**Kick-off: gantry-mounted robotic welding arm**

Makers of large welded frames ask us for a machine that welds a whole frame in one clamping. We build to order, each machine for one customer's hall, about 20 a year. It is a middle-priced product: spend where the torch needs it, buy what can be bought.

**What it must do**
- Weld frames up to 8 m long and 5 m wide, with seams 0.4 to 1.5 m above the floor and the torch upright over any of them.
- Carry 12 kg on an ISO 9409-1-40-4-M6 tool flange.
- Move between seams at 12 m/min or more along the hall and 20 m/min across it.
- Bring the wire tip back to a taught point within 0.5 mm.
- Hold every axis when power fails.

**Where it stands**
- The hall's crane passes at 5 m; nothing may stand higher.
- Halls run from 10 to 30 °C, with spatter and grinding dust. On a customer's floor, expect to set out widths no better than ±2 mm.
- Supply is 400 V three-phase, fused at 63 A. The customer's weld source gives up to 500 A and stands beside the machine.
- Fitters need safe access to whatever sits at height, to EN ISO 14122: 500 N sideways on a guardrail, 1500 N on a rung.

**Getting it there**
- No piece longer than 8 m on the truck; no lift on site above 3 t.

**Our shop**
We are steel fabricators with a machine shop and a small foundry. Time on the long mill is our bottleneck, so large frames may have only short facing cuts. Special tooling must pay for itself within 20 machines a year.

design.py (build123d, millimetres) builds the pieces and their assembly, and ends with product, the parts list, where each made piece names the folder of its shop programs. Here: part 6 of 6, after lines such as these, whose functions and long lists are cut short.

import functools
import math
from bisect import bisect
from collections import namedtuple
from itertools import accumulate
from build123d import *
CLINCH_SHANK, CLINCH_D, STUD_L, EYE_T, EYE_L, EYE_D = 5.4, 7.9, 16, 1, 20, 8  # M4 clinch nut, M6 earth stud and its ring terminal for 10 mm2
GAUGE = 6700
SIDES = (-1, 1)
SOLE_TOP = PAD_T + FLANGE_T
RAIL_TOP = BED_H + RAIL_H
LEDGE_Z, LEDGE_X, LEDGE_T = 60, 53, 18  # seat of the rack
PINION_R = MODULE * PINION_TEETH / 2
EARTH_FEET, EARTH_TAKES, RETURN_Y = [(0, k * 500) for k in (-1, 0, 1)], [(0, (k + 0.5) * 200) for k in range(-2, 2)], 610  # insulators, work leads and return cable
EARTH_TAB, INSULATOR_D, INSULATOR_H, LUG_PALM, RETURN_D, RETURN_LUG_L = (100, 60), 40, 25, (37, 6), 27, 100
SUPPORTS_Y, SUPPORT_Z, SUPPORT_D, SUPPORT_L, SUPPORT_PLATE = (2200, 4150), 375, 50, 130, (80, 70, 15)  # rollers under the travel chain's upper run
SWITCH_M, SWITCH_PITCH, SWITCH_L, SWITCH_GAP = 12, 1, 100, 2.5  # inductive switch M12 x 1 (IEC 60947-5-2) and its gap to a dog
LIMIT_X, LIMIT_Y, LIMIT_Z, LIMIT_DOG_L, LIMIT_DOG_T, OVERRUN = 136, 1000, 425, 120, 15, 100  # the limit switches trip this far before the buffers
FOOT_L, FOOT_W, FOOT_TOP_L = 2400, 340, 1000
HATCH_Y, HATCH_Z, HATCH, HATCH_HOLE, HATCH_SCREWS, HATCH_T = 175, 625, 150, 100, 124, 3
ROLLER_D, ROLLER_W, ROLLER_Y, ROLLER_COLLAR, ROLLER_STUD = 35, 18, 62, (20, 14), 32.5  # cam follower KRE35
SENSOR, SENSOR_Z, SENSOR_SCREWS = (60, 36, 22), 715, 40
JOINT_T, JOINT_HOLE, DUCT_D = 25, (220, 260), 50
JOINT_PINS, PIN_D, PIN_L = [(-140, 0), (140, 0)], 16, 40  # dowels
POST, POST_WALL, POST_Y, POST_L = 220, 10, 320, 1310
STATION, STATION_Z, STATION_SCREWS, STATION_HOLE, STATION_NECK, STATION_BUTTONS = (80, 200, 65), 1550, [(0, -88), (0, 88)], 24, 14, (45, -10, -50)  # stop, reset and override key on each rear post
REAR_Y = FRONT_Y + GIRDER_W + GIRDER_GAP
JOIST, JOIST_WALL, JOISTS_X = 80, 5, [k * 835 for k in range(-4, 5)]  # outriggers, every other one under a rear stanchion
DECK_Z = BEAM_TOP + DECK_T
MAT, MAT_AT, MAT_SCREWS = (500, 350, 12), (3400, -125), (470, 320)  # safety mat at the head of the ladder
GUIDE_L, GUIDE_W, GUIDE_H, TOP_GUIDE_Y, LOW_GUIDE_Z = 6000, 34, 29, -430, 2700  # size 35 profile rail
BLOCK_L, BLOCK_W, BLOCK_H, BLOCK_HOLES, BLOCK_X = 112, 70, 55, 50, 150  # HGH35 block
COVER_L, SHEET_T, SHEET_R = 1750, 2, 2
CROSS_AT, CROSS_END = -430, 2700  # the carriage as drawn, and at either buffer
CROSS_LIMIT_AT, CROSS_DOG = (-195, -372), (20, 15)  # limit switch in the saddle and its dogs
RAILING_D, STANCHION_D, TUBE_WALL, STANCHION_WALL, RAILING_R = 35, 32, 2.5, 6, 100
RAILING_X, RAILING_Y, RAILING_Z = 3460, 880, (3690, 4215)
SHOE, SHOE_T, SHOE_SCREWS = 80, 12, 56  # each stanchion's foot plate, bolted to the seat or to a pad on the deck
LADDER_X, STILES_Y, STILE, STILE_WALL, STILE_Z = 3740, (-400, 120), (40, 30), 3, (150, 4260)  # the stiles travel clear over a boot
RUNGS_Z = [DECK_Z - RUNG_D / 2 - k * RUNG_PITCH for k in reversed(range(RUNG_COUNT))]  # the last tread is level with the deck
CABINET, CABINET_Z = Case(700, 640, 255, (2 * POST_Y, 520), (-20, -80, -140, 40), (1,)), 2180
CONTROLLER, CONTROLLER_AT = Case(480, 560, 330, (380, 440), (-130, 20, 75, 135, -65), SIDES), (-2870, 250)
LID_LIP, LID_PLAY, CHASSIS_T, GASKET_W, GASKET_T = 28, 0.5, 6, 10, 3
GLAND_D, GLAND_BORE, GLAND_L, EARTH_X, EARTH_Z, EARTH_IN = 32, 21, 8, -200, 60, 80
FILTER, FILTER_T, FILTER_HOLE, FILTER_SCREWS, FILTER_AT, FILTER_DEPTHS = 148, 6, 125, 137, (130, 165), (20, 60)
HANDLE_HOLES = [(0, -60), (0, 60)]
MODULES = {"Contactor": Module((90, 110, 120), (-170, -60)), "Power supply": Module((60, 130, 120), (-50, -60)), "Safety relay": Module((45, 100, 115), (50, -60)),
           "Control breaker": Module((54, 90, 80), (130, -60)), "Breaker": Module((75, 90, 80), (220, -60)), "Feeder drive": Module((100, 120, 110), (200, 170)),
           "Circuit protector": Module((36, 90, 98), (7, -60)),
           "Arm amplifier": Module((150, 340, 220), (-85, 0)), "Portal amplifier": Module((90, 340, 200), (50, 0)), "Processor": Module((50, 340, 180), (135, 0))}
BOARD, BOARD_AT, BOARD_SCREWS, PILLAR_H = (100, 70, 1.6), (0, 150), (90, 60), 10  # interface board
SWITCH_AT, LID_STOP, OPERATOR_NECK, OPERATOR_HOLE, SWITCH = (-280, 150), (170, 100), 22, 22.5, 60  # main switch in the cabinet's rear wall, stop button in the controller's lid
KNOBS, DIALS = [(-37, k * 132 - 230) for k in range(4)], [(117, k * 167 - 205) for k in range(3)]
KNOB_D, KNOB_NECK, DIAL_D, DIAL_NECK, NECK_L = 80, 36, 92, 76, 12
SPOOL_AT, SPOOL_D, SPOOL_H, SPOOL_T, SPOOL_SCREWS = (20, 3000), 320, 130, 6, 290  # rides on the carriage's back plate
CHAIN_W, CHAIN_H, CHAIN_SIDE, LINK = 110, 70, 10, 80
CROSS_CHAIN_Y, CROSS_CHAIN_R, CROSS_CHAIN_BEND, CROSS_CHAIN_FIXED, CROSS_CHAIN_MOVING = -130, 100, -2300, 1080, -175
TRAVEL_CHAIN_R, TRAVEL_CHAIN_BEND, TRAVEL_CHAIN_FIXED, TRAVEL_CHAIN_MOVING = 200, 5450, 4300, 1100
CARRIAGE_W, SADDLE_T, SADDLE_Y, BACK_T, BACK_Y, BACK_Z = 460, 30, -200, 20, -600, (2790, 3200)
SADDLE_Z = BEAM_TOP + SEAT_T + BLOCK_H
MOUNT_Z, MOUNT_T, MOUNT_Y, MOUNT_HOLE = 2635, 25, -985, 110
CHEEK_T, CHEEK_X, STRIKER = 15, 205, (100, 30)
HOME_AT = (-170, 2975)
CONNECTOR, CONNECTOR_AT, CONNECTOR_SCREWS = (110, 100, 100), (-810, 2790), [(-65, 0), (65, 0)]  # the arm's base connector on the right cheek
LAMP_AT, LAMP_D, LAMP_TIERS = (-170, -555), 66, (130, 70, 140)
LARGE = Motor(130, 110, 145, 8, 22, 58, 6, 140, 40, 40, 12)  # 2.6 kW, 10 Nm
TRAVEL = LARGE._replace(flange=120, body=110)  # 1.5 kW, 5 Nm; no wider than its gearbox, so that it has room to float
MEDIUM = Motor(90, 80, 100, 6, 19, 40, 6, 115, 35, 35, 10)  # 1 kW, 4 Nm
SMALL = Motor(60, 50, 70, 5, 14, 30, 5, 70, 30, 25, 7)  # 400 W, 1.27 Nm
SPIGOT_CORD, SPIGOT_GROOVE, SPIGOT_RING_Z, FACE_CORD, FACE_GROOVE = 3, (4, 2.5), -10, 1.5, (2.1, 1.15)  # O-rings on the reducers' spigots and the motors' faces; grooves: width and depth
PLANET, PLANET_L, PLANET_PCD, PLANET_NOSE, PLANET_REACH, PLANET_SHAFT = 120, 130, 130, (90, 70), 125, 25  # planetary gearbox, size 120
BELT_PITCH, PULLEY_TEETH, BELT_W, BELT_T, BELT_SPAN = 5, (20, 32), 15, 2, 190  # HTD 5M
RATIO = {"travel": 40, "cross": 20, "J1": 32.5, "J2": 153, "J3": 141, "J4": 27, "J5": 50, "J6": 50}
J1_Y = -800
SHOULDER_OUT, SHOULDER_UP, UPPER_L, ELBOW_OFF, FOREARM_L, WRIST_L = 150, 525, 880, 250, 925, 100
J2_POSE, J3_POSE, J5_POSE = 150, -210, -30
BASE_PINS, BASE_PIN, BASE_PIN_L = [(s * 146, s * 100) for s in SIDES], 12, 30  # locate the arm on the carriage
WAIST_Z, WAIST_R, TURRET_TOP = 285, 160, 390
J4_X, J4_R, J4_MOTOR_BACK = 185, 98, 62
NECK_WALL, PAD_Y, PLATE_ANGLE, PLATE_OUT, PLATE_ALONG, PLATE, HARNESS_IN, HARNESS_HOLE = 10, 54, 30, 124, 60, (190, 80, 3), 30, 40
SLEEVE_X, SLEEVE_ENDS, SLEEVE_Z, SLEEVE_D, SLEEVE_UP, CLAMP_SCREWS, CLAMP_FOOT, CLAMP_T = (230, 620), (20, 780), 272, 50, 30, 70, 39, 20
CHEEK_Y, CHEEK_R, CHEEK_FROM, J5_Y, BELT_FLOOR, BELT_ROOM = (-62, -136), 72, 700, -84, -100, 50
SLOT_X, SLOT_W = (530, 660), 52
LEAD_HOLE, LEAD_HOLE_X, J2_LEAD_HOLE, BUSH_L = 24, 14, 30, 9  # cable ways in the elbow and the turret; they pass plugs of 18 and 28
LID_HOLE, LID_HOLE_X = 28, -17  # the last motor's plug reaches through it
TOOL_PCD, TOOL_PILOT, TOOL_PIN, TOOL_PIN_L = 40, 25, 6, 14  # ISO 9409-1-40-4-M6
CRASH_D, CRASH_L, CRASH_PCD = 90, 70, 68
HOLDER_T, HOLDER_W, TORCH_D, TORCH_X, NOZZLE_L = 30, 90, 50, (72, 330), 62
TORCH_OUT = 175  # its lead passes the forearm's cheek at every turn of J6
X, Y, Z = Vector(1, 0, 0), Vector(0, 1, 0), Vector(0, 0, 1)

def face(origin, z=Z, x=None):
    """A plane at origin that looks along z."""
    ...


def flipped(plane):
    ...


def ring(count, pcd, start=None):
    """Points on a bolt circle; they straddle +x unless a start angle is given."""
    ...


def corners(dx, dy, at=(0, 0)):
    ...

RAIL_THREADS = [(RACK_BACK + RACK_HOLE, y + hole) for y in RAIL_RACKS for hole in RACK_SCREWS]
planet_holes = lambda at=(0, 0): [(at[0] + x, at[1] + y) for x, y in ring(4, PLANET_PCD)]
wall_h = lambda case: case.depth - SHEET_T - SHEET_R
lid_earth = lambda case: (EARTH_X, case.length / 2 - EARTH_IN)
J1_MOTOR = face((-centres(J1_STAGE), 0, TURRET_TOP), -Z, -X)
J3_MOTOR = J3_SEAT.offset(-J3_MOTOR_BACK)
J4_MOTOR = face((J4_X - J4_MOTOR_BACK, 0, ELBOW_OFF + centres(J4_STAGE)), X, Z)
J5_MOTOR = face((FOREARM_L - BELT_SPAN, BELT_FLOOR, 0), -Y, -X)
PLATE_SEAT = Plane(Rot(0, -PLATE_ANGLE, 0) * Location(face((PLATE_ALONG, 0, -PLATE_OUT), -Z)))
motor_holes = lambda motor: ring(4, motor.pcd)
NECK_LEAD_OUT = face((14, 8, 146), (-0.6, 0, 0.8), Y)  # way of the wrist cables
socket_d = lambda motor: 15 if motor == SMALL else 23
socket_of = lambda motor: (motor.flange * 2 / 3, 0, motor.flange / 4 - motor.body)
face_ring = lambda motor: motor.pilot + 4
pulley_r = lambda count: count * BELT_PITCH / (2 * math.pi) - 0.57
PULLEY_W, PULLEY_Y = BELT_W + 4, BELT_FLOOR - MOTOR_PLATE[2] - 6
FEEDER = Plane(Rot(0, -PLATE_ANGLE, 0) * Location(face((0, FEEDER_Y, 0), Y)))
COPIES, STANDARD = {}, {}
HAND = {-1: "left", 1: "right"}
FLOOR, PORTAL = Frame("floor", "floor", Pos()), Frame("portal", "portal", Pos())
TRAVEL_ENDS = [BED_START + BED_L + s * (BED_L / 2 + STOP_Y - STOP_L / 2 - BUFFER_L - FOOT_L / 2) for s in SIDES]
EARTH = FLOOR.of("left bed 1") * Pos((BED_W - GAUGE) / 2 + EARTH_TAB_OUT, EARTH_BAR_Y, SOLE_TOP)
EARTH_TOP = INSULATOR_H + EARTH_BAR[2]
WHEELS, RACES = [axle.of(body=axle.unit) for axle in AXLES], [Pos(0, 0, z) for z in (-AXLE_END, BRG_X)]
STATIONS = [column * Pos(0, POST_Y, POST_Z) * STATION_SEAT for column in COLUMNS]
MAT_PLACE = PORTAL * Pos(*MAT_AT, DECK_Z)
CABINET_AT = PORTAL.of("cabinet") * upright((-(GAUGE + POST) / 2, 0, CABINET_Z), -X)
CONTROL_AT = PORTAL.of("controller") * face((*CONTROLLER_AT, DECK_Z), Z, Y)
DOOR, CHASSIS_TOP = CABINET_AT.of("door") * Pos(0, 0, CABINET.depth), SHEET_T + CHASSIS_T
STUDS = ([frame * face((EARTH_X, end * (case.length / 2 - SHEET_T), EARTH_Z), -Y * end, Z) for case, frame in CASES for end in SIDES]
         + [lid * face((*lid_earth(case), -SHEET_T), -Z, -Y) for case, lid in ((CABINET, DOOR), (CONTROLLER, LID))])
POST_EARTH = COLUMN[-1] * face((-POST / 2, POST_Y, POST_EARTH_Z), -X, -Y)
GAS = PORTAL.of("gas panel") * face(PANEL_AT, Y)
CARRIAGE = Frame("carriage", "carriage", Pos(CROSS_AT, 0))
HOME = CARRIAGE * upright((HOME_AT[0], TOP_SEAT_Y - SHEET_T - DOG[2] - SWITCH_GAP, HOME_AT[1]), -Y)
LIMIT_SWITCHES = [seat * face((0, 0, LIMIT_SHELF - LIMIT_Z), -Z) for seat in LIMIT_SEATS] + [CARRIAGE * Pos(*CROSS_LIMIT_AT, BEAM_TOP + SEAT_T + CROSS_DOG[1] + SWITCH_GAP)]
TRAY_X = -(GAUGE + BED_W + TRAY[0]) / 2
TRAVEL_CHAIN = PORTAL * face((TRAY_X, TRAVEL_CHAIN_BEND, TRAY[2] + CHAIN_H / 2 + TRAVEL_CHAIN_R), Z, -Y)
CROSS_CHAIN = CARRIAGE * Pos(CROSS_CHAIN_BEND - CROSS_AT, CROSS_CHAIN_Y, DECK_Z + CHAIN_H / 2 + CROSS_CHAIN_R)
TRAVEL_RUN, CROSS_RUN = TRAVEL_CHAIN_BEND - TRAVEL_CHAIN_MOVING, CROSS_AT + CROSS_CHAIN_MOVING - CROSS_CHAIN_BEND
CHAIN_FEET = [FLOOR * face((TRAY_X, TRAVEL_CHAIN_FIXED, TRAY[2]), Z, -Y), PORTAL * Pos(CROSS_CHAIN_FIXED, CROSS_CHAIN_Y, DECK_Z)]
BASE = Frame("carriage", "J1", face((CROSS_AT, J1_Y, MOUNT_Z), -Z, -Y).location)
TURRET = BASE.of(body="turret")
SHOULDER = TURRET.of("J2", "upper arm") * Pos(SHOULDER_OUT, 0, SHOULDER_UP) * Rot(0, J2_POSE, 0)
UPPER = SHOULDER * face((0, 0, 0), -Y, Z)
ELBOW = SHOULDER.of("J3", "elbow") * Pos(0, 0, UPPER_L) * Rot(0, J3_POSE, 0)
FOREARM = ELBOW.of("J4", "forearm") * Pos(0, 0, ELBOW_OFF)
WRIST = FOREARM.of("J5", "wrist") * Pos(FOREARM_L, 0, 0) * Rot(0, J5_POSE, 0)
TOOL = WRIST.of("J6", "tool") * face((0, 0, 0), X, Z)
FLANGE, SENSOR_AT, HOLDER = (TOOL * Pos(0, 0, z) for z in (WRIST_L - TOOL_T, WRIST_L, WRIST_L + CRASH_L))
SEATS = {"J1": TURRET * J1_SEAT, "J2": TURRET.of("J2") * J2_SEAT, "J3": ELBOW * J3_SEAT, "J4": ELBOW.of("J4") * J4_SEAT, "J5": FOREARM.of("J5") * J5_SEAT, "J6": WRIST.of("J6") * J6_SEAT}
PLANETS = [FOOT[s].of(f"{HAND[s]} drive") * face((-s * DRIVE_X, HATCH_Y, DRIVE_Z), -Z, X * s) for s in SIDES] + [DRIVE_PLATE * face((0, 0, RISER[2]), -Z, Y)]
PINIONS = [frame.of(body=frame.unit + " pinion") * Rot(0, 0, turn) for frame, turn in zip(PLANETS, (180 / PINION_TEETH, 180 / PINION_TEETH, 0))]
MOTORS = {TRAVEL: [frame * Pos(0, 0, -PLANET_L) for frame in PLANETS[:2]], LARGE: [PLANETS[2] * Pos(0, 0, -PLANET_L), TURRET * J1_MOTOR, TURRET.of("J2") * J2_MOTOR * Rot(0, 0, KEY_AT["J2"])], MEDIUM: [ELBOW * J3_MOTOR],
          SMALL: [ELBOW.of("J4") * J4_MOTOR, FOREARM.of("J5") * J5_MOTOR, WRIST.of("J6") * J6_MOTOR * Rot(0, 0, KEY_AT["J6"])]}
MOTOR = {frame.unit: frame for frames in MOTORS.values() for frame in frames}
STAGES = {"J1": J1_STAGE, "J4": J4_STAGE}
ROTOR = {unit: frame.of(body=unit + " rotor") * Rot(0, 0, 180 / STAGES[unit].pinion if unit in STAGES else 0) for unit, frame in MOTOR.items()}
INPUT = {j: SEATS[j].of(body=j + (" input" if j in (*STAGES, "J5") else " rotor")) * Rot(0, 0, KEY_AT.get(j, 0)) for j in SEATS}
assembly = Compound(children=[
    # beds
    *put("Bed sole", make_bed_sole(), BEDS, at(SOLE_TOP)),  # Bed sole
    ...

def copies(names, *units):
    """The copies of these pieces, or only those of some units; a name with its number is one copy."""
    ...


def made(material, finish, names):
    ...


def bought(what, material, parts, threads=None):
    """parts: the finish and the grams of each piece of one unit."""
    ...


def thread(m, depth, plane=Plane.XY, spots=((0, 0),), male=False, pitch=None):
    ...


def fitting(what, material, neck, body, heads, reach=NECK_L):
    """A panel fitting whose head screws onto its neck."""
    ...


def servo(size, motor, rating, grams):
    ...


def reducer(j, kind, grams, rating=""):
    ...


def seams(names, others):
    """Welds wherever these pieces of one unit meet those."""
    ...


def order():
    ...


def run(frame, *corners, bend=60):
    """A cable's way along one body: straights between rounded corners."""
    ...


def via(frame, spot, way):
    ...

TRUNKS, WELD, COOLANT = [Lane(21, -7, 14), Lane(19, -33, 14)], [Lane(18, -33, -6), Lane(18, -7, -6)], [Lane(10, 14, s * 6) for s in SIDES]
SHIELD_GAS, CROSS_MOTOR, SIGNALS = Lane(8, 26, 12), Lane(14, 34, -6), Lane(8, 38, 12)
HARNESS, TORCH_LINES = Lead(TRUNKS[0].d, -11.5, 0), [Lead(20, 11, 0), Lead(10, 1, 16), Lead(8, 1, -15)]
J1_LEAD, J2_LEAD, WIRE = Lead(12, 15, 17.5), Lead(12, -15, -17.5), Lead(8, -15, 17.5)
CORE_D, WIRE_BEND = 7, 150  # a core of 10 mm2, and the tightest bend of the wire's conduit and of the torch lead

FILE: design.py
def cables():
    """Ties and clips along their ways are left off"""
    def cable(d, *runs, finish="black rubber"):
        return {"d": d, "finish": finish, "through": [point for points in runs for point in points]}

    def travel(lane, *onward, level=0):
        r, x, low, high = TRAVEL_CHAIN_R + level, TRAY_X + lane, CHAIN_H / 2 - level, TRAVEL_CHAIN.place.position.Z + TRAVEL_CHAIN_R + level
        return (run(CHAIN_FEET[0], (450, lane, low), (-LINK, lane, low)) + run(TRAVEL_CHAIN, (2 * LINK, lane, -r), (-r, lane, -r), (-r, lane, r), (TRAVEL_RUN + LINK / 2, lane, r), bend=r)
                + run(PORTAL, (x, 990, high), (x, 880 + level, high), (x, 880 + level, 800), *onward, bend=85))

    def riser(lane):
        """Up behind the left column, and along the deck behind the controller."""
        x, y = TRAY_X + lane, 610 + lane
        return [(x, y, 1400), (x, y, above), (-3450, y, above)], [(-3400, y, above), (-2480, y, DECK_Z + 26)]

    def deck(line, *before):
        """Along the deck and through the cross chain."""
        d, lane, level = line
        r, y, z, turn = CROSS_CHAIN_R + level, CROSS_CHAIN_Y + lane, DECK_Z + CHAIN_H / 2 - level, CROSS_CHAIN_FIXED + 200 - lane
        return (run(PORTAL, *before, (-2250, 60 - lane, z - 10), (turn, 60 - lane, z - 10), (turn, y, z), (CROSS_CHAIN_FIXED - LINK / 2, y, z), bend=3 * d)
                + run(CROSS_CHAIN, (2 * LINK, lane, -r), (-r, lane, -r), (-r, lane, r), (CROSS_RUN + LINK / 2, lane, r), bend=r))

    def to_plug(line, *runs):
        """On from the cross chain, over the carriage, to the base connector."""
        d, lane, level = line
        x, y, top = CHEEK_X - CHEEK_T / 2 - CONNECTOR[2] / 2 + lane, CROSS_CHAIN_Y + lane, CROSS_CHAIN.place.position.Z + CROSS_CHAIN_R + level
        low, front = BACK_Z[1] + RETURN_D + level, CONNECTOR_AT[0] - level
        return cable(d, *runs, run(CARRIAGE, (0, y, top), (x, y, top), (x, -290, top), (x, -480, low), (x, front, low), (x, front, CONNECTOR_AT[1] + CONNECTOR[1] / 2), bend=90 + level))

    def waist(lead):
        """From the base connector down into J1."""
        _, u, v = lead
        z = CONNECTOR_AT[1] - 15 + v
        return run(CARRIAGE, (CHEEK_X - CHEEK_T / 2 - CONNECTOR[2], J1_Y - u, z), (-v, J1_Y - u, z), (-v, J1_Y - u, MOUNT_Z - 100), bend=turn_r + v)

    def sleeve(lead):
        """Through J1, out of the turret and along the upper arm."""
        _, u, v = lead
        return (waist(lead) + run(TURRET, (u, v, WAIST_Z), (u, v, turn_z + v), (u, -turn_r - 5, turn_z + v), bend=turn_r + v)
                + via(TURRET, (u, -290, 380 + v), -Y) + via(TURRET, (60 + u, v - 400, 480), (0.4, 0, 1)) + via(UPPER, (v - 70, u, 350), (0.3, 0, -1))
                + run(UPPER, *[(x, u, SLEEVE_Z + SLEEVE_UP + v) for x in SLEEVE_ENDS]) + via(UPPER, (UPPER_L - u, u + 90, 315 + v), (0, 1, -0.2)))

    def feed(lead):
        d, u, v = lead
        return cable(d, sleeve(lead), via(ELBOW * PLATE_SEAT, (100 + u, 60, 70 + v), (0.4, -1, 0)), run(ELBOW * FEEDER, (190 + u, 170 + v, -30), (190 + u, 160 + v, 64 + v), (190 + u, 64, 64 + v)))

    def wrist(y, lane, *onward):
        """From the elbow's junction out of its neck and through J4."""
        out = NECK_LEAD_OUT.origin + Y * y
        return (run(ELBOW, junction, (82, out.Y, -15), (88, out.Y, 45), out - NECK_LEAD_OUT.z_dir * 80, out + NECK_LEAD_OUT.z_dir * 50, (out.X - 30, lane[0], ELBOW_OFF + lane[1]), (J4_X, lane[0], ELBOW_OFF + lane[1]), bend=25)
                + run(FOREARM, (J4_X + 100, *lane), *onward, bend=50))

    def over_deck(s, y, d):
        """To the head of a leg's duct; to the right one along the deck's rear edge."""
        x, edge = s * GAUGE / 2, RAILING_Y - SHOE + y - REAR_Y
        return [(-2300, edge, DECK_Z + d / 2 + 1), (x + y - REAR_Y, edge, DECK_Z + d / 2 + 1), (x + y - REAR_Y, y, DECK_Z + 50)] if s > 0 else [(x, y, level)]

    def drive(s):
        x, y, socket = s * GAUGE / 2, REAR_Y - 9, MOTOR[f"{HAND[s]} drive"].point(*socket_of(TRAVEL))
        way = over_deck(s, y, 14)
        return cable(14, run(PORTAL, *control(2, -s, 100), *way, (*way[-1][:2], 950), (x + s * 90, y, socket[2]), (x + s * 90, HATCH_Y, socket[2]), socket, bend=48))

    def station(s, *before, d=8, dx=0):
        """Inside a rear post to the back of its stop station."""
        x, y, _ = before[-1]
        return cable(d, run(PORTAL, *before, (x, y, STATION_Z), STATIONS[s > 0].point(dx, 0, -STATION_NECK), bend=3 * d))

    def limit(s):
        x, inner = s * GAUGE / 2, s * (GAUGE / 2 - LIMIT_X)
        return station(s, (inner, LIMIT_Y, LIMIT_Z + SWITCH_L + 10), (inner, LIMIT_Y, 820), (x, 560, 1057), (x - 12, POST_Y + 15, 1057), (x - 12, POST_Y + 15, 1300), d=5, dx=7)

    def cores(case, *spots):
        """The three phases, side by side."""
        return [cable(CORE_D, run(case, *[Vector(spot) + Vector(1, 0 < k < len(spots) - 1, 1) * shift for k, spot in enumerate(spots)], bend=3 * CORE_D)) for shift in (-8, 0, 8)]

    def earth(eye, case, *onward):
        """From a ring terminal to points in a case."""
        return cable(CORE_D, run(PORTAL, eye.point(EYE_L, 0, EYE_D / 2), eye.point(EYE_L + 40, 0, EYE_D / 2), *(case.point(*spot) for spot in onward), bend=3 * CORE_D), finish="#7ab317 plastic")

    def lid_strap(case, frame, eye):
        """Long enough for the lid to open."""
        (x, y), z = lid_earth(case), case.depth - SHEET_T - EYE_D / 2
        return earth(eye, frame, (x, y - 160, EARTH_Z + 70), (x, y - 160, z), (x, y - EYE_L, z))

    turn_r, turn_z = 3 * HARNESS.d, 448  # the bundle's bend on the turret
    junction = PLATE_SEAT.from_local_coords((HARNESS_IN - 3, 0, -30))
    feeder_loop = [FEEDER.from_local_coords(spot) for spot in ((470, 0, 78), (620, 0, 78), (620, -230, 110), (430, -360, 150), (10, -310, 170))]  # the torch lead behind the elbow
    slot_x = SLOT_X[1] - 40
    slot_loop = lambda y: [(slot_x, y, -340), (slot_x + WIRE_BEND, y, -340)]
    gland = lambda case, k, end, out, up=0: (case.glands[k], end * (case.length / 2 + out), wall_h(case) / 2 + up)
    inside = lambda *spots: [CABINET_AT.point(*spot) for spot in spots]
    cabinet = lambda k, end, *outs: inside(*(gland(CABINET, k, end, out) for out in outs))
    control = lambda k, end, out, up=0: [CONTROL_AT.point(*gland(CONTROLLER, k, end, o, up)) for o in ((MODULES["Processor"].size[1] - CONTROLLER.length) / 2, out)]
    side = lambda name, end, across=0, up=0: (MODULES[name].at[0] + across, MODULES[name].at[1] + end * MODULES[name].size[1] / 2, CHASSIS_TOP + 60 + up)
    loop = lambda a, b, out: (a, (a[0], a[1] + out, a[2]), (b[0], a[1] + out, b[2]), b)
    link = lambda a, b, out, d=8, case=CABINET_AT: cable(d, run(case, *loop(a, b, out), bend=3 * d))
    board = lambda x, end: (BOARD_AT[0] + x, BOARD_AT[1] + end * BOARD[1] / 2, CHASSIS_TOP + PILLAR_H + 7)
    switch = lambda *spot: tuple(Vector(SHEET_T + (SWITCH - CABINET.width) / 2, *SWITCH_AT) + Vector(*spot))
    above, level, beside = DECK_Z + 150, control(0, 1, 0)[0][2], cabinet(0, 1, 0)[0][0]
    up_to = lambda k, rise, to, up=0: [*cabinet(k, 1, -70, rise), (beside, control(to, 1, 0)[0][1], level + up), control(to, 1, 0, up)[0]]
    paired = lambda shift: [Vector(spot) + (Z - X) * shift for spot in up_to(1, 500, 1)]
    port = lambda s: GAS.point(KNOBS[3][0] + s * 42, KNOBS[3][1], 32)
    gas_z, left, spool_out = port(1)[2], -GAUGE / 2, (SPOOL_AT[0] - SPOOL_D / 2, BACK_Y - BACK_T - SPOOL_H / 2)
    return [
        # mains, control, weld current, coolant and gas along the bed and up the left column; the weld current's return
        cable(20, travel(5, *cabinet(2, -1, 300, 40)), run(CABINET_AT, gland(CABINET, 2, -1, 0), gland(CABINET, 2, -1, -70), switch(SWITCH / 2, 18, 0))),
        cable(12, travel(22, *cabinet(3, -1, 500, 40)), run(CABINET_AT, gland(CABINET, 3, -1, 0), gland(CABINET, 3, -1, -130), side("Safety relay", -1, 0, 30), bend=36)),
        *[to_plug(line, travel(-31, *riser(lane)[0], level=10 * s), deck(line, *riser(lane)[1])) for line, lane, s in zip(WELD, (-42, -23), SIDES)],
        *[to_plug(hose, travel(-11, *riser(lane)[0], level=hose.level), deck(hose, *riser(lane)[1])) for hose, lane in zip(COOLANT, (-9, 4))],
        cable(SHIELD_GAS.d, travel(33, (-3730, 0, gas_z), (-3730, -200, gas_z)), run(GAS, (50, KNOBS[3][1], 120), (50, KNOBS[3][1], 32), (KNOBS[3][0] + 42, KNOBS[3][1], 32), bend=36)),
        to_plug(SHIELD_GAS, run(PORTAL, port(-1), (-3910, port(-1)[1], gas_z), (-3910, -200, gas_z), *riser(-56)[0], bend=40), deck(SHIELD_GAS, *riser(-56)[1])),
        *[cable(6, run(GAS, (*knob, 52), (*knob, 75), (*dial, 75), (*dial, 52), bend=18)) for knob, dial in zip(KNOBS[:2] + KNOBS[3:], DIALS)],
        cable(RETURN_D, run(EARTH, *[(0, RETURN_Y + RETURN_LUG_L + y, z) for y, z in ((0, EARTH_TOP + RETURN_D / 2), (80, EARTH_TOP + RETURN_D / 2), (350, RETURN_D / 2 - SOLE_TOP), (690, RETURN_D / 2 - SOLE_TOP))], bend=90)),
        # inside the cabinet, and on to the controller
        *cores(CABINET_AT, switch(0, SWITCH / 2, 0), switch(0, 200, 0), switch(0, 330, 50), (MODULES["Breaker"].at[0], 50, 200), (MODULES["Breaker"].at[0], 50, 68), side("Breaker", 1)),
        *cores(CABINET_AT, *loop(side("Breaker", -1), side("Contactor", -1), -105)),
        link(side("Breaker", 1, -28), side("Control breaker", 1), 45), link(side("Control breaker", -1, -10), side("Power supply", -1), -70),
        cable(8, run(CABINET_AT, side("Control breaker", -1, 12), (142, -150, 68), (170, -150, 130), (170, 25, 130), (170, 75, 95), side("Feeder drive", -1, -30, 27), bend=24)),
        link(side("Power supply", 1, -10), side("Circuit protector", 1, -8), 45), link(side("Circuit protector", -1, -8), side("Safety relay", -1, -12), -40, 5), link(side("Safety relay", 1), side("Contactor", 1, 30), 75, 5),
        cable(5, run(CABINET_AT, side("Safety relay", 1, 12, -25), (62, 75, 43), (165, 75, 43), side("Feeder drive", -1, -35, -25), bend=15)),
        cable(5, run(CABINET_AT, side("Circuit protector", 1, 8, -25), (15, 30, 43), (0, 80, board(0, -1)[2]), board(0, -1), bend=15)),
        cable(20, run(PORTAL, *inside(side("Contactor", 1, -10), (-180, 80, 68)), *cabinet(0, 1, -90), (beside, -CABINET.glands[0], level), *control(0, 1, 150)[::-1])),
        cable(8, run(PORTAL, *inside(side("Safety relay", 1, 12), (62, 30, 68), (62, 90, 165), (-80, 190, 165)), *paired(4.5), bend=24)),
        cable(8, run(PORTAL, *inside(side("Circuit protector", 1, 8, 15), (15, 30, 83), (15, 90, 150), (-80, 190, 150)), *paired(-4.5), bend=24)),
        cable(12, run(PORTAL, *inside(board(0, 1), (0, 225, board(0, 1)[2]), (-140, 225, 60)), *up_to(2, 400, 3, 4), bend=36)),
        cable(7, run(PORTAL, *inside(side("Feeder drive", 1, -30), (170, 270, 68), (40, 230, 110)), *cabinet(3, 1, -50, 500), (beside - 30, -CABINET.glands[3], level + 40), *control(4, 1, 150)[::-1], bend=21)),
        *cores(CONTROL_AT, *loop(side("Arm amplifier", 1, 35), side("Portal amplifier", 1, -20), 50)), link(side("Portal amplifier", 1, 25), side("Processor", 1), 40, 6, CONTROL_AT),
        cable(4, run(CONTROL_AT, (160, 60, 80), (200, 60, 80), (200, FILTER_AT[0], 80), (200, FILTER_AT[0], FILTER_AT[1] - FILTER_HOLE / 2), bend=12)),
        # protective earth: from the mains terminals to the cabinet and the column, from the amplifier to the controller, and a strap to each lid
        earth(STUDS[0], CABINET_AT, switch(70, -18, -18), switch(SWITCH / 2, -18, -18)),
        earth(POST_EARTH, CABINET_AT, gland(CABINET, 1, -1, 110), gland(CABINET, 1, -1, -45), switch(190, -10, 20), switch(SWITCH / 2, -10, 20)),
        earth(STUDS[2], CONTROL_AT, (EARTH_X, -100, 118), (-160, -100, 118)), lid_strap(CABINET, CABINET_AT, STUDS[1]), lid_strap(CONTROLLER, CONTROL_AT, STUDS[3]),
        # down the rear posts: travel motors, stop stations, limit switches and the mat; the controller's stop button and the range sensor
        *[line for s in SIDES for line in (drive(s), limit(s), station(s, *control(3, -s, 100, -6.2), *over_deck(s, REAR_Y + 9, 8)))],
        station(1, MAT_PLACE.point(0, MAT[1] / 2, 4), MAT_PLACE.point(0, MAT[1] / 2 + 18, 4), (GAUGE / 2 - 10, 80, DECK_Z + 4), (GAUGE / 2 - 10, REAR_Y + 8, DECK_Z + 30), d=5, dx=-7),
        cable(5, run(CONTROL_AT, (*LID_STOP, CONTROLLER.depth - 52), (*LID_STOP, 250), (135, -150, 280), (135, -150, 215), (135, 0, 215), (135, 0, CHASSIS_TOP + MODULES["Processor"].size[2]), bend=15)),
        cable(5, run(PORTAL, *inside(board(-30, -1), (-30, 85, board(0, -1)[2]), (-102, 85, 125), (-102, -150, 125)), *cabinet(0, -1, -120, 160), (left - 130, 80, 1600), (left - 130, 80, 1325), (left, 80, 1325),
                     (left, 80, 1057), (left, -560, 1057), (left, -1100, SENSOR_Z + 60), (left, -1140, SENSOR_Z), (left, -FOOT_L / 2, SENSOR_Z), bend=20)),
        # through the cross chain
        cable(CROSS_MOTOR.d, deck(CROSS_MOTOR, *control(1, -1, 100)), via(MOTOR["cross drive"], Vector(socket_of(LARGE)) + X * 70, -X), via(MOTOR["cross drive"], socket_of(LARGE), -X)),
        cable(SIGNALS.d, deck(SIGNALS, *control(3, -1, 170, 4)), run(CARRIAGE, (-120, -92, 3303), (-85, -92, 3303), (-85, -92, 3350), (-90, -190, 3350), (-130, -250, 3300), (-130, -480, 3180), (LAMP_AT[0] + 22, LAMP_AT[1] + 22, 3161), bend=24)),
        cable(5, run(CARRIAGE, (LAMP_AT[0], LAMP_AT[1] - 30, 3160), (LAMP_AT[0], LAMP_AT[1] - 38, 3230), (HOME_AT[0], -690, 3230), (HOME_AT[0], -690, HOME_AT[1]), (HOME_AT[0], HOME.place.position.Y - SWITCH_L - 10, HOME_AT[1]), bend=15)),
        cable(5, run(CARRIAGE, (LAMP_AT[0] - 10, LAMP_AT[1] + 28, 3160), (CROSS_LIMIT_AT[0], -480, 3240), (*CROSS_LIMIT_AT, 3240), (*CROSS_LIMIT_AT, LIMIT_SWITCHES[2].place.position.Z + SWITCH_L + 10), bend=15)),
        *[to_plug(trunk, deck(trunk, *control(k, -1, 100))) for trunk, k in zip(TRUNKS, (0, 4))],
        # the arm's motors and its tool
        cable(HARNESS.d, sleeve(HARNESS), via(ELBOW * PLATE_SEAT, (70, 60, 110), (0, -1, -0.2)), run(ELBOW * PLATE_SEAT, (HARNESS_IN - 3, 0, 20), (HARNESS_IN - 3, 0, -30))),
        *[feed(lead) for lead in TORCH_LINES],
        cable(J1_LEAD.d, waist(J1_LEAD), run(TURRET, (*J1_LEAD[1:], WAIST_Z), (*J1_LEAD[1:], 425), (J1_LEAD.u, 120, 425), (-240, 120, 497), (-240, 0, 497), J1_MOTOR.from_local_coords(socket_of(LARGE)), bend=36)),
        cable(J2_LEAD.d, waist(J2_LEAD), run(TURRET, (*J2_LEAD[1:], WAIST_Z), (*J2_LEAD[1:], 425), (J2_LEAD.u, -75, 425), (-70, -140, 425), (-70, -140, SHOULDER_UP), (-23, -75, SHOULDER_UP), (-23, -10, SHOULDER_UP),
                                             (57, -10, SHOULDER_UP), (57, 57, SHOULDER_UP), bend=36)),
        cable(10, run(ELBOW, junction, (84, 10, -20), (84, 62, -20), J3_MOTOR.from_local_coords(socket_of(MEDIUM)), bend=30)),
        cable(8, run(ELBOW, junction, (82, 26, -15), (88, 26, 45), *[NECK_LEAD_OUT.from_local_coords((18, 0, z)) for z in (-80, 50)], (-40, 26, 300), (-20, 0, 390), (68, 0, 390), J4_MOTOR.from_local_coords(socket_of(SMALL)), bend=25)),
        cable(8, wrist(-18, (-12, 0), (CHEEK_FROM - 100, -12, 0), (CHEEK_FROM - 50, -45, 0), J5_MOTOR.from_local_coords(socket_of(SMALL)))),
        cable(8, wrist(-10, (-6, -11), (SLOT_X[0] - 35, -6, -11), (SLOT_X[0] + 15, 14, -90), (SLOT_X[1] + 80, 50, -95)), run(WRIST, (LID_HOLE_X, 110, -60), (LID_HOLE_X, 110, 0), (LID_HOLE_X, socket_of(SMALL)[0], 0), bend=24)),
        cable(6, wrist(10, (-6, 11), (400, -12, 11)), run(FOREARM, (450, -12, 11), (slot_x, -12, 11), *slot_loop(-15), bend=WIRE_BEND),
              run(HOLDER, (-TORCH_OUT - 50, 16, -300), (-TORCH_OUT, 16, -200), (-TORCH_OUT, 16, -150), (-150, 100, -10), (-88, 100, -10), bend=30), finish="grey rubber"),
        cable(6, run(HOLDER, (7, 80, -20), (70, 80, -20), (70, 0, -52), (CRASH_D / 2, 0, -52), bend=20), finish="grey rubber"),
        cable(7, run(ELBOW * PLATE_SEAT, (HARNESS_IN + 11.5, 0, -30), (HARNESS_IN + 11.5, 0, 15)), run(ELBOW * FEEDER, (110, 165, -70), (140, 165, 30), (140, 68, 30), bend=21)),
        # the wire's conduit, 3 m long: from the spool straight through J1, and in one free loop to the feeder's inlet
        cable(WIRE.d, run(CARRIAGE, (*spool_out, SPOOL_AT[1]), (*spool_out, SPOOL_AT[1] - 80), (-WIRE.v, J1_Y - WIRE.u, MOUNT_Z + 70), (-WIRE.v, J1_Y - WIRE.u, MOUNT_Z - 100), bend=WIRE_BEND),
              run(TURRET, (*WIRE[1:], WAIST_Z), (*WIRE[1:], 730), (200, WIRE.v, 730), bend=WIRE_BEND),
              run(ELBOW * FEEDER, (-60, -WIRE_BEND - 20, 110), (-60, 0, 110), (118, 0, 110), bend=WIRE_BEND)),
        # the torch lead holds current, wire, gas and coolant; the camera's lead is tied along its loop
        cable(22, run(ELBOW, *feeder_loop, (20, 6.5, ELBOW_OFF), (J4_X, 6.5, ELBOW_OFF), bend=WIRE_BEND), run(FOREARM, (J4_X + 100, 6.5, 0), (slot_x, 6.5, 0), *slot_loop(0), bend=WIRE_BEND),
              run(TOOL, (-TORCH_OUT - 50, 0, -130), (-TORCH_OUT, 0, -30), (-TORCH_OUT, 0, TORCH_X[0]), bend=WIRE_BEND)),
        *[cable(motor.flange / 20, run(frame, (0.53 * motor.flange, 0, socket_of(motor)[2] - socket_d(motor) / 2), (0.53 * motor.flange, 0, -motor.body - motor.brake - motor.encoder / 12))) for motor, frames in MOTORS.items() for frame in frames],
    ]


def turning(name, on_body, frame, moves=None, **words):
    return {"name": name, "type": "hinge", "on": on_body, "moves": moves or name, "at": frame.point(0, 0, 0), "axis": frame.way(Z), **words}


if __name__ == "__main__":
    STEEL, WHITE, CHARCOAL, YELLOW, BLACK, GREY, DARK = "mild steel S235", "#e6e5e0 paint", "#2c2e30 paint", "#f0d622 paint", "#17181a paint", "#55585c paint", "blackened steel"
    PIECES = {
        **made(STEEL, CHARCOAL, "Bed sole, Bed web, Bed top, Bed rib, Bed end, End stop, Travel dog, Earth tab, Support plate, Chain tray, Levelling pad"),
        **made("copper", "copper", "Earth bar"),
        **made(STEEL, WHITE, "Foot side, Outer side, Rear nose, Sensor nose, Mast nose, Bulkhead, Drive shelf, Slide shelf, Tapped flange, Panel block, Chain arm, Foot tab, Roller bracket, Catch bracket, Limit bracket, Travel plate, Mast plate, Mast, Mast cap, "
                             "Column flange, Front post, Cabinet post, Post, Station post, Tie, Ladder tab, Front girder, Rear girder, Diaphragm, Girder cap, Cross member, Diagonal, Belly plate, Outrigger, "
                             "Left deck, Middle deck, Right deck, Left seat, Right seat, Low seat, Buffer block, Stanchion pad, Cross dog, Lifting lug, Panel spine, Deck bracket, Rear toe board, Left toe board, Right toe board"),
        **made("steel DC01", WHITE, "Fascia, Cabinet body, Cabinet end, Cabinet door, Gas panel, Service cover"),
        **made("steel DC01", GREY, "Controller body, Controller end, Controller lid"),
        **made("steel DC01", BLACK, "Apron, Hatch"),
        **made("steel DC01", YELLOW, "Pinion guard"),
        **made(STEEL, BLACK, "Home dog"),
        **made("structural steel S355", YELLOW, "Lower stanchion, Upper stanchion"),
        **made(STEEL, "zinc steel", "Cabinet chassis, Controller chassis"),
        **made(STEEL, YELLOW, "Left railing, Right railing, Stanchion foot, Stile, Rung, Grab rail, Grab bar, Hoop, Strap, Saddle, Back plate, Tongue, Mount plate, Cheek, Striker, Drive plate"),
        **made(STEEL, DARK, "Rail clip, Rail hook, Bearing cup, Float slide, J1 tube, J4 tube"),
        **made("bronze CuSn12", "bronze", "Slide gib"),
        **made("steel C45", DARK, "Axle, Wheel, Tool flange"),
        **made("alloy steel 42CrMo4", "steel", "J1 wheel, J1 pinion, J4 wheel, J4 pinion"),
        **made("cast iron", BLACK, "Arm base"),
        **made("cast iron", YELLOW, "Turret, Upper arm"),
        **made("aluminium A356", YELLOW, "Elbow, Forearm, Wrist"),
        **made("aluminium 5052-H32", YELLOW, "Shoulder cover, Elbow cover, Shoulder cap, Elbow cap, Belt cover, Wrist lid"),
        **made("aluminium 5052-H32", BLACK, "Harness plate, Sleeve clamp"),
        **made("aluminium 6061-T6", "aluminium", "Motor plate, Torch holder"),
        **made("FR4", "green plastic", "Interface board"),
        **{name: {"bought": standard, "finish": DARK} for name, standard in STANDARD.items()},
        "Splice nut": {"bought": "ISO4032 M20"}, "Jack nut": {"bought": "ISO4032 M16"}, "Joint dowel": {"bought": f"ISO2338 {PIN_D}x{PIN_L}"}, "J4 dowel": {"bought": f"ISO2338 {TOOL_PIN}x{TOOL_PIN_L}"},
        "Roller nut": {"bought": "ISO4035 M16x1.5"}, "Earth nut": {"bought": "ISO4032 M6"}, "Earth stud": {"bought": f"STUD M6x{STUD_L}"}, "Clinch nut": {"bought": "CLINCH M4"},
        "Nose washer": {"bought": "ISO7089 M10"}, "Shelf washer": {"bought": "ISO7089 M10"}, "Tension washer": {"bought": "ISO7089 M5"}, "Small motor washer": {"bought": "ISO7089 M5"},
        "Return nut": {"bought": "ISO4032 M12"}, "Switch nut": {"bought": f"ISO4035 M{SWITCH_M}x{SWITCH_PITCH}"}, "Base dowel": {"bought": f"ISO2338 {BASE_PIN}x{BASE_PIN_L}"},
        **{f"{size} O-ring": {"bought": f"ORING {face_ring(motor)}x{FACE_CORD}", "material": "rubber NBR"} for size, motor in (("Large", LARGE), ("Medium", MEDIUM), ("Small", SMALL))},
        **bought(f"hardened diamond locating pin {BASE_PIN} x {BASE_PIN_L}, press-fit shank ground to r6", "steel", {"Base diamond pin": ("steel", 21)}),
        **bought(f"hardened diamond locating pin {TOOL_PIN} x {TOOL_PIN_L}, press-fit shank ground to r6", "steel", {"J4 diamond pin": ("steel", 2.4), "Tool dowel": ("steel", 2.4)}),
        **bought("grease nipple DIN 71412, M6", "steel", {"Grease nipple": ("zinc steel", 3)}, {"Grease nipple": thread(6, 5.5, male=True)}),
        **bought("standoff insulator 40 x 25, M8 male and female", "bakelite", {"Insulator": ("#5a2a20 plastic", 70)}, {"Insulator": thread(8, 12, male=True) + thread(8, 12, Plane.XY.offset(INSULATOR_H))}),
        **bought("crimp lug 185 mm2, M12", "copper", {"Return lug": ("tin", 180)}),
        **bought(f"support roller {SUPPORT_D} x {SUPPORT_L} with M12 stud", "steel", {"Support roller": ("zinc steel", 700)}, {"Support roller": thread(12, SUPPORT_PLATE[2], male=True)}),
        **bought("steel-filled epoxy grout for guideways, cast in place", "resin", {"Guide bed": ("dark grey plastic", 1400)}),
        **bought("wide washer ISO 7094, size 8", "steel", {"End washer": ("zinc steel", 13)}),
        **bought("wide washer ISO 7094, size 5", "steel", {"J4 washer": ("zinc steel", 4)}),
        **bought("wedge anchor M20 x 190 with nut and washer", "steel", {"Anchor": ("zinc steel", 260)}),
        **bought("machined gantry rail 50 kg/m x 6 m with rack seat", "steel", {"Rail": (DARK, 300000)}, {"Rail": thread(8, LEDGE_T, Plane.XY.offset(LEDGE_Z), RAIL_THREADS)}),
        **bought("hardened rack set, 10 mm circular pitch: 30 x 30 x 2000 lengths, keyed pinion of 20 teeth", "steel", {"Rack": (DARK, 12400), "Rack pinion": ("steel", 750)}),
        **bought("rubber buffer 60 x 50 with M12 stud", "rubber", {"Buffer": ("black rubber", 220)}, {"Buffer": thread(12, 20, male=True)}),
        **bought("eccentric cam follower KRE35", "steel", {"Side roller": ("steel", 180)}, {"Side roller": thread(16, ROLLER_STUD - ROLLER_COLLAR[1], Plane.XY.offset(-ROLLER_COLLAR[1]), male=True, pitch=1.5)}),
        **bought("sealed spherical roller bearing 21310, 50 x 110 x 27", "steel", {"Inner race": ("steel", 600), "Outer race": ("steel", 700)}),
        **bought("profile rail guide, size 35, 6 m with two HGH35 ball blocks", "steel", {"Guide rail": ("steel", 37800), "Guide block": ("steel", 1450)},
                 {"Guide block": thread(8, 14, Plane.XY.offset(BLOCK_H), corners(BLOCK_HOLES, BLOCK_HOLES))}),
        **bought("planetary gearbox, size 120, 40:1 for travel and 20:1 across", "steel", {"Planetary case": (DARK, 4600), "Planetary output": ("steel", 3400), "Planetary input": ("steel", 500)},
                 {"Planetary case": thread(8, 16, spots=planet_holes()) + thread(LARGE.screw, 18, face((0, 0, -PLANET_L), -Z), motor_holes(LARGE)), "Planetary output": thread(8, 20, Plane.XY.offset(PLANET_REACH - 2))}),
        **servo("Travel", TRAVEL, "1.5 kW 5 Nm 400 V, up to 3000 rpm, 24 V brake of 5 Nm,", (4500, 1600, 1200, 400)),
        **servo("Large", LARGE, "2.6 kW 10 Nm 400 V, up to 4000 rpm, 24 V brake of 18 Nm,", (6200, 2300, 1600, 400, 9)),
        **servo("Medium", MEDIUM, "1 kW 4 Nm 400 V, up to 4000 rpm, 24 V brake of 8 Nm,", (2400, 900, 800, 200, 8)),
        **servo("Small", SMALL, "400 W 1.27 Nm 400 V, up to 5000 rpm, 24 V brake of 2 Nm,", (900, 300, 400, 100, 6)),
        **reducer("J1", "hollow cycloidal reducer", (6200, 3100, 1800, 750, 50, 5, 30), ", 1760 Nm of tilt,"),
        **reducer("J2", "cycloidal reducer", (6300, 5200, 800, 750, 50, 5), ", 1225 Nm rated and 3060 peak,"),
        **reducer("J3", "cycloidal reducer", (2700, 1900, 450, 380, 30, 4)),
        **reducer("J4", "hollow cycloidal reducer", (3900, 3400, 700, 260, 50, 5, 10)),
        **reducer("J5", "strain wave reducer", (700, 420, 200, 140, 10)),
        **reducer("J6", "strain wave reducer", (700, 420, 150, 140, 10)),
        **{name: unit for name, count in zip(("Small pulley", "Large pulley"), PULLEY_TEETH) for unit in
           bought(f"HTD 5M pulley, {count} teeth, bore 14 with keyway", "aluminium", {name: ("aluminium", round(count ** 2 / 14))}, {name: thread(4, pulley_r(count) - SMALL.shaft / 2, face((0, pulley_r(count), PULLEY_W / 2), Y))}).values()},
        **bought(f"HTD 5M toothed belt 510 x {BELT_W}", "rubber", {"Belt": ("black rubber", 25)}),
        **bought("drag chain 110 x 70, R200, with end links", "PA6", {"Travel chain": ("black plastic", 8600)}),
        **bought("drag chain 110 x 70, R100, with end links", "PA6", {"Cross chain": ("black plastic", 3800)}),
        **bought("fixed end link for drag chain 110 x 70", "PA6", {"Chain foot": ("black plastic", 150)}),
        **bought("laser distance sensor 24 V 2 W", "ABS", {"Range sensor": ("black plastic", 60)}),

        **{name: unit for name, contact in (("Home switch", "make"), ("Limit switch", "break")) for unit in
           bought(f"inductive switch M12 x 1, 24 V, range 4 mm, {contact} contact", "stainless steel 304", {name: ("stainless steel", 70)},
                  {name: thread(SWITCH_M, SWITCH_L, Plane.XY.offset(SWITCH_L), male=True, pitch=SWITCH_PITCH)}).values()},
        **bought("emergency stop station 24 V, two channels, with reset button and override key", "PC", {"Stop station": ("#f0d622 plastic", 450), "Station button": ("red plastic", 30)}),
        **bought("safety mat 500 x 350, 24 V, two channels", "PVC", {"Safety mat": ("black plastic", 2600)}),
        **bought("modular connector for six servo axes, 500 A weld current, coolant and gas", "aluminium", {"Base socket": ("grey paint", 1800), "Base plug": ("grey paint", 1100)}),
        **bought("corner hinge 60 for cabinet doors", "zinc", {"Hinge leaf": (BLACK, 70), "Hinge strap": (BLACK, 90)}),
        **bought("toggle latch 80 x 26", "steel", {"Lid latch": (BLACK, 60)}),
        **bought(f"self-adhesive foam strip {GASKET_W} x {GASKET_T}, 2.7 m", "foam", {"Door gasket": ("black rubber", 12)}),
        **bought(f"self-adhesive foam strip {GASKET_W} x {GASKET_T}, 2.1 m", "foam", {"Lid gasket": ("black rubber", 9)}),
        **bought("signal tower 24 V 5 W, red and green", "PC", {"Lamp foot": ("white plastic", 300), "Green lamp": ("#1d7a52 plastic", 90), "Red lamp": ("#e0483c plastic", 160)}, {"Lamp foot": thread(12, 20, male=True)}),
        **fitting("main switch 400 V 63 A", "PA6", OPERATOR_NECK, {"Main switch": ("grey plastic", 220)}, {"Switch handle": ("black plastic", 60)}),
        **fitting("emergency stop button, two channels, 24 V", "PA6", OPERATOR_NECK, {"Stop contacts": ("grey plastic", 70)}, {"Stop button": ("red plastic", 30)}),
        **fitting("panel gas regulator 0 to 10 bar", "brass", KNOB_NECK, {"Regulator": ("brass", 900)}, {"Blue knob": ("#2a7fc0 plastic", 120), "Brass knob": ("brass", 120)}),
        **fitting("panel pressure gauge 0 to 10 bar", "stainless steel 304", DIAL_NECK, {"Gauge": ("white paint", 320)}, {"Bezel": (BLACK, 80)}, NECK_L - 2),
        **{name: unit for name, what, grams in (("Contactor", "contactor 400 V 63 A, 24 V coil", 1100), ("Power supply", "power supply 400 V to 24 V 20 A", 1200), ("Safety relay", "two-channel safety relay 24 V with delayed outputs and reset input", 350),
                                                ("Feeder drive", "wire feeder control 400 V to 42 V 5 A, with gas valve output and enable input", 3200), ("Circuit protector", "four-channel electronic fuse 24 V, set to 10, 4, 2 and 2 A", 130),
                                                ("Breaker", "three-pole breaker 400 V 50 A", 450), ("Control breaker", "three-pole breaker 400 V 6 A", 330), ("Arm amplifier", "six-axis servo amplifier 400 V 12 kW", 9000),
                                                ("Portal amplifier", "three-axis servo amplifier 400 V 9 kW", 5500), ("Processor", "robot control processor 24 V 60 W", 1800))
           for unit in bought(what, "ABS", {name: ("grey plastic", grams)}).values()},
        **bought("hexagon pillar M3 x 10, male and female", "brass", {"Board pillar": ("brass", 2)}, {"Board pillar": thread(3, 5, male=True) + thread(3, 7, Plane.XY.offset(PILLAR_H))}),
        **bought("bridge handle 120, M6", "PA6", {"Handle": ("black plastic", 50)}, {"Handle": thread(6, 12, flipped(Plane.XY), HANDLE_HOLES)}),
        **{name: unit for name, d in (("Mount grommet", MOUNT_HOLE), ("Deck grommet", DUCT_D), ("Harness grommet", HARNESS_HOLE), ("Wrist grommet", LID_HOLE))
           for unit in bought(f"grommet {d} x {d - 8}", "rubber", {name: ("black rubber", d / 8)}).values()},
        **fitting("cable gland M32 x 1.5 with lock nut", "PA6", GLAND_D, {"Gland": ("black plastic", 30)}, {"Gland nut": ("black plastic", 6)}, GLAND_L),
        **{name: unit for name, d in (("Cable bush", LEAD_HOLE), ("Shoulder bush", J2_LEAD_HOLE)) for unit in bought(f"split cable bush {d} x {d - 6}", "rubber", {name: ("black rubber", d / 12)}).values()},
        **bought("ring terminal M6 for 10 mm2", "copper", {"Ring terminal": ("tin", 3)}),
        **bought("filter fan 24 V 8 W, 55 m3/h", "ABS", {"Filter fan": ("grey plastic", 600)}),
        **bought("outlet filter 148 x 148", "ABS", {"Outlet filter": ("grey plastic", 150)}),
        **bought("closed spool holder with 15 kg of welding wire", "ABS", {"Wire spool": ("black plastic", 18000)}),
        **bought(f"ribbed plug for tube {RAILING_D} x {TUBE_WALL}", "LDPE", {"Tube plug": ("#f0d622 plastic", 6)}),
        **bought("ribbed plug for tube 40 x 30 x 3", "LDPE", {"Stile plug": ("#f0d622 plastic", 8)}),
        **bought(f"cable conduit {SLEEVE_D} x 760", "PA6", {"Cable sleeve": ("#2a6496 plastic", 210)}),
        **bought("four-roll wire feeder 42 V 100 W with gas valve", "aluminium", {"Wire feeder": (BLACK, 5500)}),
        **bought("torch collision sensor 24 V, ISO 9409-1-40-4-M6", "aluminium", {"Collision sensor": ("aluminium", 950)}, {"Collision sensor": thread(6, 15, Plane.XY.offset(CRASH_L), ring(4, CRASH_PCD, 0))}),
        **bought("straight liquid-cooled machine torch 550 A", "brass", {"Torch": ("#b8482c plastic", 1300), "Nozzle": ("nickel", 150)}),
        **bought("laser seam camera 24 V 12 W", "aluminium", {"Seam camera": (BLACK, 1500)}),
    }
    BODIES = {}
    for name, copy in COPIES.items():
        BODIES.setdefault(copy.frame.body, []).append(name)
    CROSS_ENDS = [s * CROSS_END - CROSS_AT for s in SIDES]
    RACK_DRIVES = [(frame.unit, axis, copies("Rack pinion", frame.unit)[0], rack) for frame, axis, rack in zip(PLANETS, ("travel", "travel", "cross"), ("Rack-2", "Rack-8", "Rack-14"))]
    LINKS = ["carriage", "turret", "upper arm", "elbow", "forearm", "wrist", "tool"]
    AXES = {"J1": BASE, "J2": SHOULDER * face((0, 0, 0), Y), "J3": ELBOW * face((0, 0, 0), -Y), "J4": FOREARM * face((0, 0, 0), X), "J5": WRIST * face((0, 0, 0), Y), "J6": TOOL}
    SPANS = {"J1": [-170, 170], "J2": [-100 - J2_POSE, 160 - J2_POSE], "J3": [-90 + J3_POSE, 230 + J3_POSE], "J4": [-190, 190], "J5": [-140 - J5_POSE, 140 - J5_POSE], "J6": [-360, 360]}
    # J6 has the bare arm's range; with this torch the controller limits it to half a turn either way, which the lead's loop allows.
    # The controller's zones keep arm and tool off the beam and off each other; J1 and J3 need the upper arm lowered first, and "after" names one such pose
    AFTER = {"J1": {"J2": -95, "J3": -110}, "J3": {"J2": -100}}
    motor_of = lambda unit: copies("Travel stator, Large stator, Medium stator, Small stator, Travel rotor, Large rotor, Medium rotor, Small rotor", unit)

    product = {
        "name": "Travelling portal with a hanging six-axis welding arm",
        "yearly": 20,
        "pieces": PIECES,
        "bodies": BODIES,
        # MAG fillet and butt welds; the sheet cases, the panel's spine and the home dog are TIG-stitched. The cable tubes' glue is retaining compound.
        "joins": [
            *seams("Bed web, Bed rib", "Bed sole, Bed top"), *seams("Bed rib", "Bed web"), *seams("Bed end", "Bed sole, Bed web, Bed top"), *seams("End stop, Travel dog, Support plate", "Bed top"), *seams("Earth tab, Chain tray", "Bed sole"),
            *seams("Foot side, Outer side", "Rear nose, Sensor nose, Mast nose, Bulkhead, Drive shelf, Slide shelf, Tapped flange, Panel block, Chain arm, Foot tab"), *seams("Mast", "Mast plate, Mast cap"),
            *seams("Front post, Cabinet post, Post, Station post", "Column flange, Tie, Ladder tab"), *seams("Tie", "Ladder tab"),
            *seams("Front girder, Rear girder", "Front girder, Rear girder, Diaphragm, Girder cap, Cross member, Diagonal, Belly plate, Tapped flange, Outrigger, Left seat, Right seat, Low seat, Buffer block"),
            *seams("Deck bracket", "Outrigger"), *seams("Rear toe board", "Left toe board, Right toe board"),
            *seams("Left deck, Middle deck, Right deck", "Middle deck, Outrigger, Front girder, Rear girder, Stanchion pad, Deck bracket, Rear toe board, Left toe board, Right toe board"), *seams("Lifting lug", "Cross member"), *seams("Left seat, Right seat", "Cross dog"),
            *seams("Home dog", "Fascia"), *seams("Stanchion foot", "Lower stanchion, Grab rail"),
            *seams("Left railing, Right railing", "Lower stanchion, Upper stanchion, Right railing"), *seams("Stile", "Rung, Grab rail, Grab bar, Hoop"), *seams("Grab rail", "Grab bar"), *seams("Hoop", "Strap"),
            *seams("Cabinet body, Controller body", "Cabinet end, Controller end"), *seams("Gas panel", "Panel spine"), *seams("Mount plate", "Tongue, Cheek"), *seams("Back plate", "Cheek, Saddle, Striker"), *seams("Saddle", "Chain arm"),
            *[[axle, wheel, "press"] for axle, wheel in zip(copies("Axle"), copies("Wheel"))],
            *[[race, copies("Axle", COPIES[race].frame.unit)[0], "press"] for race in copies("Inner race")],
            *[[dowel, copies("Tapped flange")[k // 2], "press"] for k, dowel in enumerate(copies("Joint dowel"))],
            *[[plug, tube, "press"] for plug, tube in zip(copies("Tube plug, Stile plug"), copies("Left railing, Right railing, Stile"))],
            *[[grommet, f"Rear girder-{k // 2 + 1}", "snap"] for k, grommet in enumerate(copies("Deck grommet"))], *[[dowel, "Mount plate-1", "press"] for dowel in copies("Base dowel, Base diamond pin")],
            *[[bed, seat, "glue"] for bed, seat in (("Guide bed-1", "Left seat-1"), ("Guide bed-1", "Right seat-1"), ("Guide bed-2", "Low seat-1"))], ["Door gasket-1", "Cabinet door-1", "glue"], ["Lid gasket-1", "Controller lid-1", "glue"],
            ["J1 tube-1", "Turret-1", "glue"], ["J4 tube-1", "Elbow-1", "glue"], ["Tool dowel-1", "Tool flange-1", "press"], *[[dowel, "Forearm-1", "press"] for dowel in copies("J4 dowel, J4 diamond pin")], ["Torch-1", "Torch holder-1", "clamp"],
            *[[nut, copies("Cabinet body, Cabinet door, Controller body", COPIES[nut].frame.unit)[0], "press"] for nut in copies("Clinch nut")],
            *[[stud, sheet, "press"] for stud, sheet in zip(copies("Earth stud"), copies("Cabinet end") + copies("Controller end") + copies("Cabinet door, Controller lid"))],
            *[[bush, link, "press"] for bush, link in zip(copies("Shoulder bush, Cable bush"), ("Turret-1", "Elbow-1", "Elbow-1"))],
            *[["Cable sleeve-1", clamp, "clamp"] for clamp in copies("Sleeve clamp")],
        ],
        "joints": [
            {"name": "travel", "type": "slide", "on": "floor", "moves": "portal", "at": [0, 0, RAIL_TOP], "axis": [0, 1, 0], "range": TRAVEL_ENDS},
            {"name": "cross", "type": "slide", "on": "portal", "moves": "carriage", "at": [CROSS_AT, TOP_GUIDE_Y, SADDLE_Z], "axis": [1, 0, 0], "range": CROSS_ENDS},
            *[turning(j, on_body, AXES[j], moves, range=SPANS[j], **({"after": AFTER[j]} if j in AFTER else {})) for j, on_body, moves in zip(AXES, LINKS, LINKS[1:])],
            *[turning(wheel.body, "portal", wheel) for wheel in WHEELS],
            *[turning(pinion.body, case.body, pinion) for pinion, case in zip(PINIONS, PLANETS)],
            *[turning(INPUT[j].body, SEATS[j].body, INPUT[j]) for j in ("J1", "J4", "J5")],
            *[turning(rotor.body, MOTOR[unit].body, rotor) for unit, rotor in ROTOR.items()],
        ],
        "stops": [{"joint": joint, "at": end, "between": pair} for joint, end, pair in (
            ("travel", TRAVEL_ENDS[0], ["Sensor nose-1", "Buffer-1"]), ("travel", TRAVEL_ENDS[1], ["Rear nose-1", "Buffer-2"]),
            ("cross", CROSS_ENDS[0], ["Striker-1", "Buffer-5"]), ("cross", CROSS_ENDS[1], ["Striker-1", "Buffer-6"]))],
        "couples": [
            *[{"follows": wheel.body, "drive": "travel", "between": [f"Wheel-{k + 1}", f"Rail-{k // 2 * 2 + 1}"], "friction": True} for k, wheel in enumerate(WHEELS)],
            *[{"follows": unit + " pinion", "drive": axis, "ratio": sign * math.degrees(1 / PINION_R), "between": [pinion, rack], "unit": True} for (unit, axis, pinion, rack), sign in zip(RACK_DRIVES, (-1, 1, 1))],
            *[{"follows": unit + " rotor", "drive": unit + " pinion", "ratio": RATIO[axis], "between": copies("Planetary input, Planetary output", unit), "unit": True} for unit, axis, _, _ in RACK_DRIVES],
            *[{"follows": INPUT[j].body, "drive": j, "ratio": -RATIO[j], "between": [f"{j} input-1", f"{j} output-1"], "unit": True} for j in SEATS],
            *[{"follows": f"{j} rotor", "drive": f"{j} input", "ratio": -stage.wheel / stage.pinion, "between": [f"{j} pinion-1", f"{j} wheel-1"]} for j, stage in STAGES.items()],
            {"follows": "J5 rotor", "drive": "J5 input", "between": ["Small pulley-1", "Large pulley-1"], "belt": "Belt-1"},
        ],
        # J2 and the rack drives are limited by their gearing, not by their motors; the rack gearboxes bear 110 Nm rated and 220 peak.
        # The arm amplifier caps J2 at its rated 1225 Nm, to spare J1's bearings; the peak given here is what the drive could do.
        # The portal amplifier keeps both travel drives in step, and stops them if they differ by 2 mm.
        # The travel brakes give 5 x 40 = 200 Nm; of the cross brake's 360 Nm the rotor takes over half.
        "drives": [{"joint": joint, "by": motor_of(unit), "rated": rated, "peak": peak, "speed": speed, "brake": True} for joint, unit, rated, peak, speed in (
            ("travel", "left drive", 3500, 7000, 250), ("travel", "right drive", 3500, 7000, 250), ("cross", "cross drive", 3500, 7000, 417), ("J1", "J1", 710, 1780, 195), ("J2", "J2", 1225, 3000, 155),
            ("J3", "J3", 480, 1150, 170), ("J4", "J4", 68, 170, 360), ("J5", "J5", 51, 127, 360), ("J6", "J6", 44, 110, 550))],
        "tools": [{"on": "Tool flange-1", "at": SENSOR_AT.point(0, 0, 0), "payload_kg": 12}],
        # Supply: 400 V three-phase with earth, 50 A on 10 mm2 cores, comes through the travel chain to the main switch, breaker and contactor in the cabinet, and goes on to the controller.
        # 24 V, 20 A: the power supply, behind the 6 A control breaker, feeds the circuit protector on 2.5 mm2. Two channels of 2 A on 0.75 mm2 feed the safety relay and the interface board (1 A fuse).
        # Its 4 A channel feeds the processor with fan and camera, its 10 A channel nine brakes of 1 A through the amplifiers; both go to the controller in one cable of 4 x 1.5 mm2.
        # 42 V, 5 A: the feeder drive, behind the same breaker, runs the wire feeder's motor and its gas valve.
        # The portal amplifier (3 x 20 A peak) drives both travel motors and the cross motor, the arm amplifier (2 x 20, 10 and 3 x 5 A peak) J1 to J6.
        # Each motor has one hybrid cable for power, earth, brake and encoder: 2.5 mm2 on the portal, 1.5 for J1 and J2, 1 for J3, 0.5 for J4 to J6.
        # Two trunks go to the base connector: one for J1 and J2, and the harness for J3 to J6, feeder, camera and collision sensor.
        # Both channels of the safety relay take the two stop stations, the controller's stop button, the mat, the collision sensor, the three limit switches and the shop's fence, gates and desk, whose key switch gives up its only key when it is turned to stop.
        # It cuts arc, wire and gas at once; the amplifiers ramp down, and after 0.3 s it drops the contactor and the brakes (stop category 1). Only the reset buttons on the floor restart it.
        # A station's override key bridges collision sensor and limit switches while the pendant's enabling switch is held, to back off at creep speed.
        # The control cable in the travel chain carries that stop circuit and the processor's fieldbus to the shop's weld source (arc on, set values, arc established) and to the desk with its pendant.
        # The interface board drives the signal tower and reads home switch and range sensor; seam camera and feeder drive hang on the processor.
        # The encoders are absolute: the portal is squared on its front dogs, the carriage zeroed on the home dog, and the arm mastered by a fixture between the base's and the flange's dowels.
        # Weld current (500 A) comes on two cables of 95 mm2 through both chains, and from the base connector on a liquid-cooled cable that is also the coolant's return; it goes back from the work by the earth bar and its cable.
        # The shield gas passes the lowest regulator; the hoses of the other three, for further gases, are left off
        "cables": cables(),
        "order": order(),
        "tolerances": {"together": [["Tapped flange", "Column flange"]]},
        "show": [{"move": {"travel": 1000, "cross": -800, "J2": -95, "J3": -110, "J5": 15}, "seconds": 2.5},
                 {"move": {"cross": 2000, "J1": 25, "J4": 30, "J6": 90}, "seconds": 3, "steady": True},
                 {"move": {"travel": 3600, "J1": -40, "J4": -30, "J5": 45, "J6": -90}, "seconds": 2.5, "steady": True},
                 {"move": {joint: 0 for joint in ("travel", "cross", *AXES)}, "seconds": 2.5}],
        "stands": False, "mounted": copies("Anchor, Levelling pad"),
        "spec": {"grams": 10_000_000, "volts": 400,
                 "loads": [{"on": "Left railing-2", "newtons": 500, "way": [0, 1, 0], "at": [JOISTS_X[2], RAILING_Y, RAILING_Z[1]]},  # EN ISO 14122
                           {"on": "Rung-4", "newtons": 1500, "way": [0, 0, -1], "at": [LADDER_X, sum(STILES_Y) / 2, RUNGS_Z[3]]}]},
    }
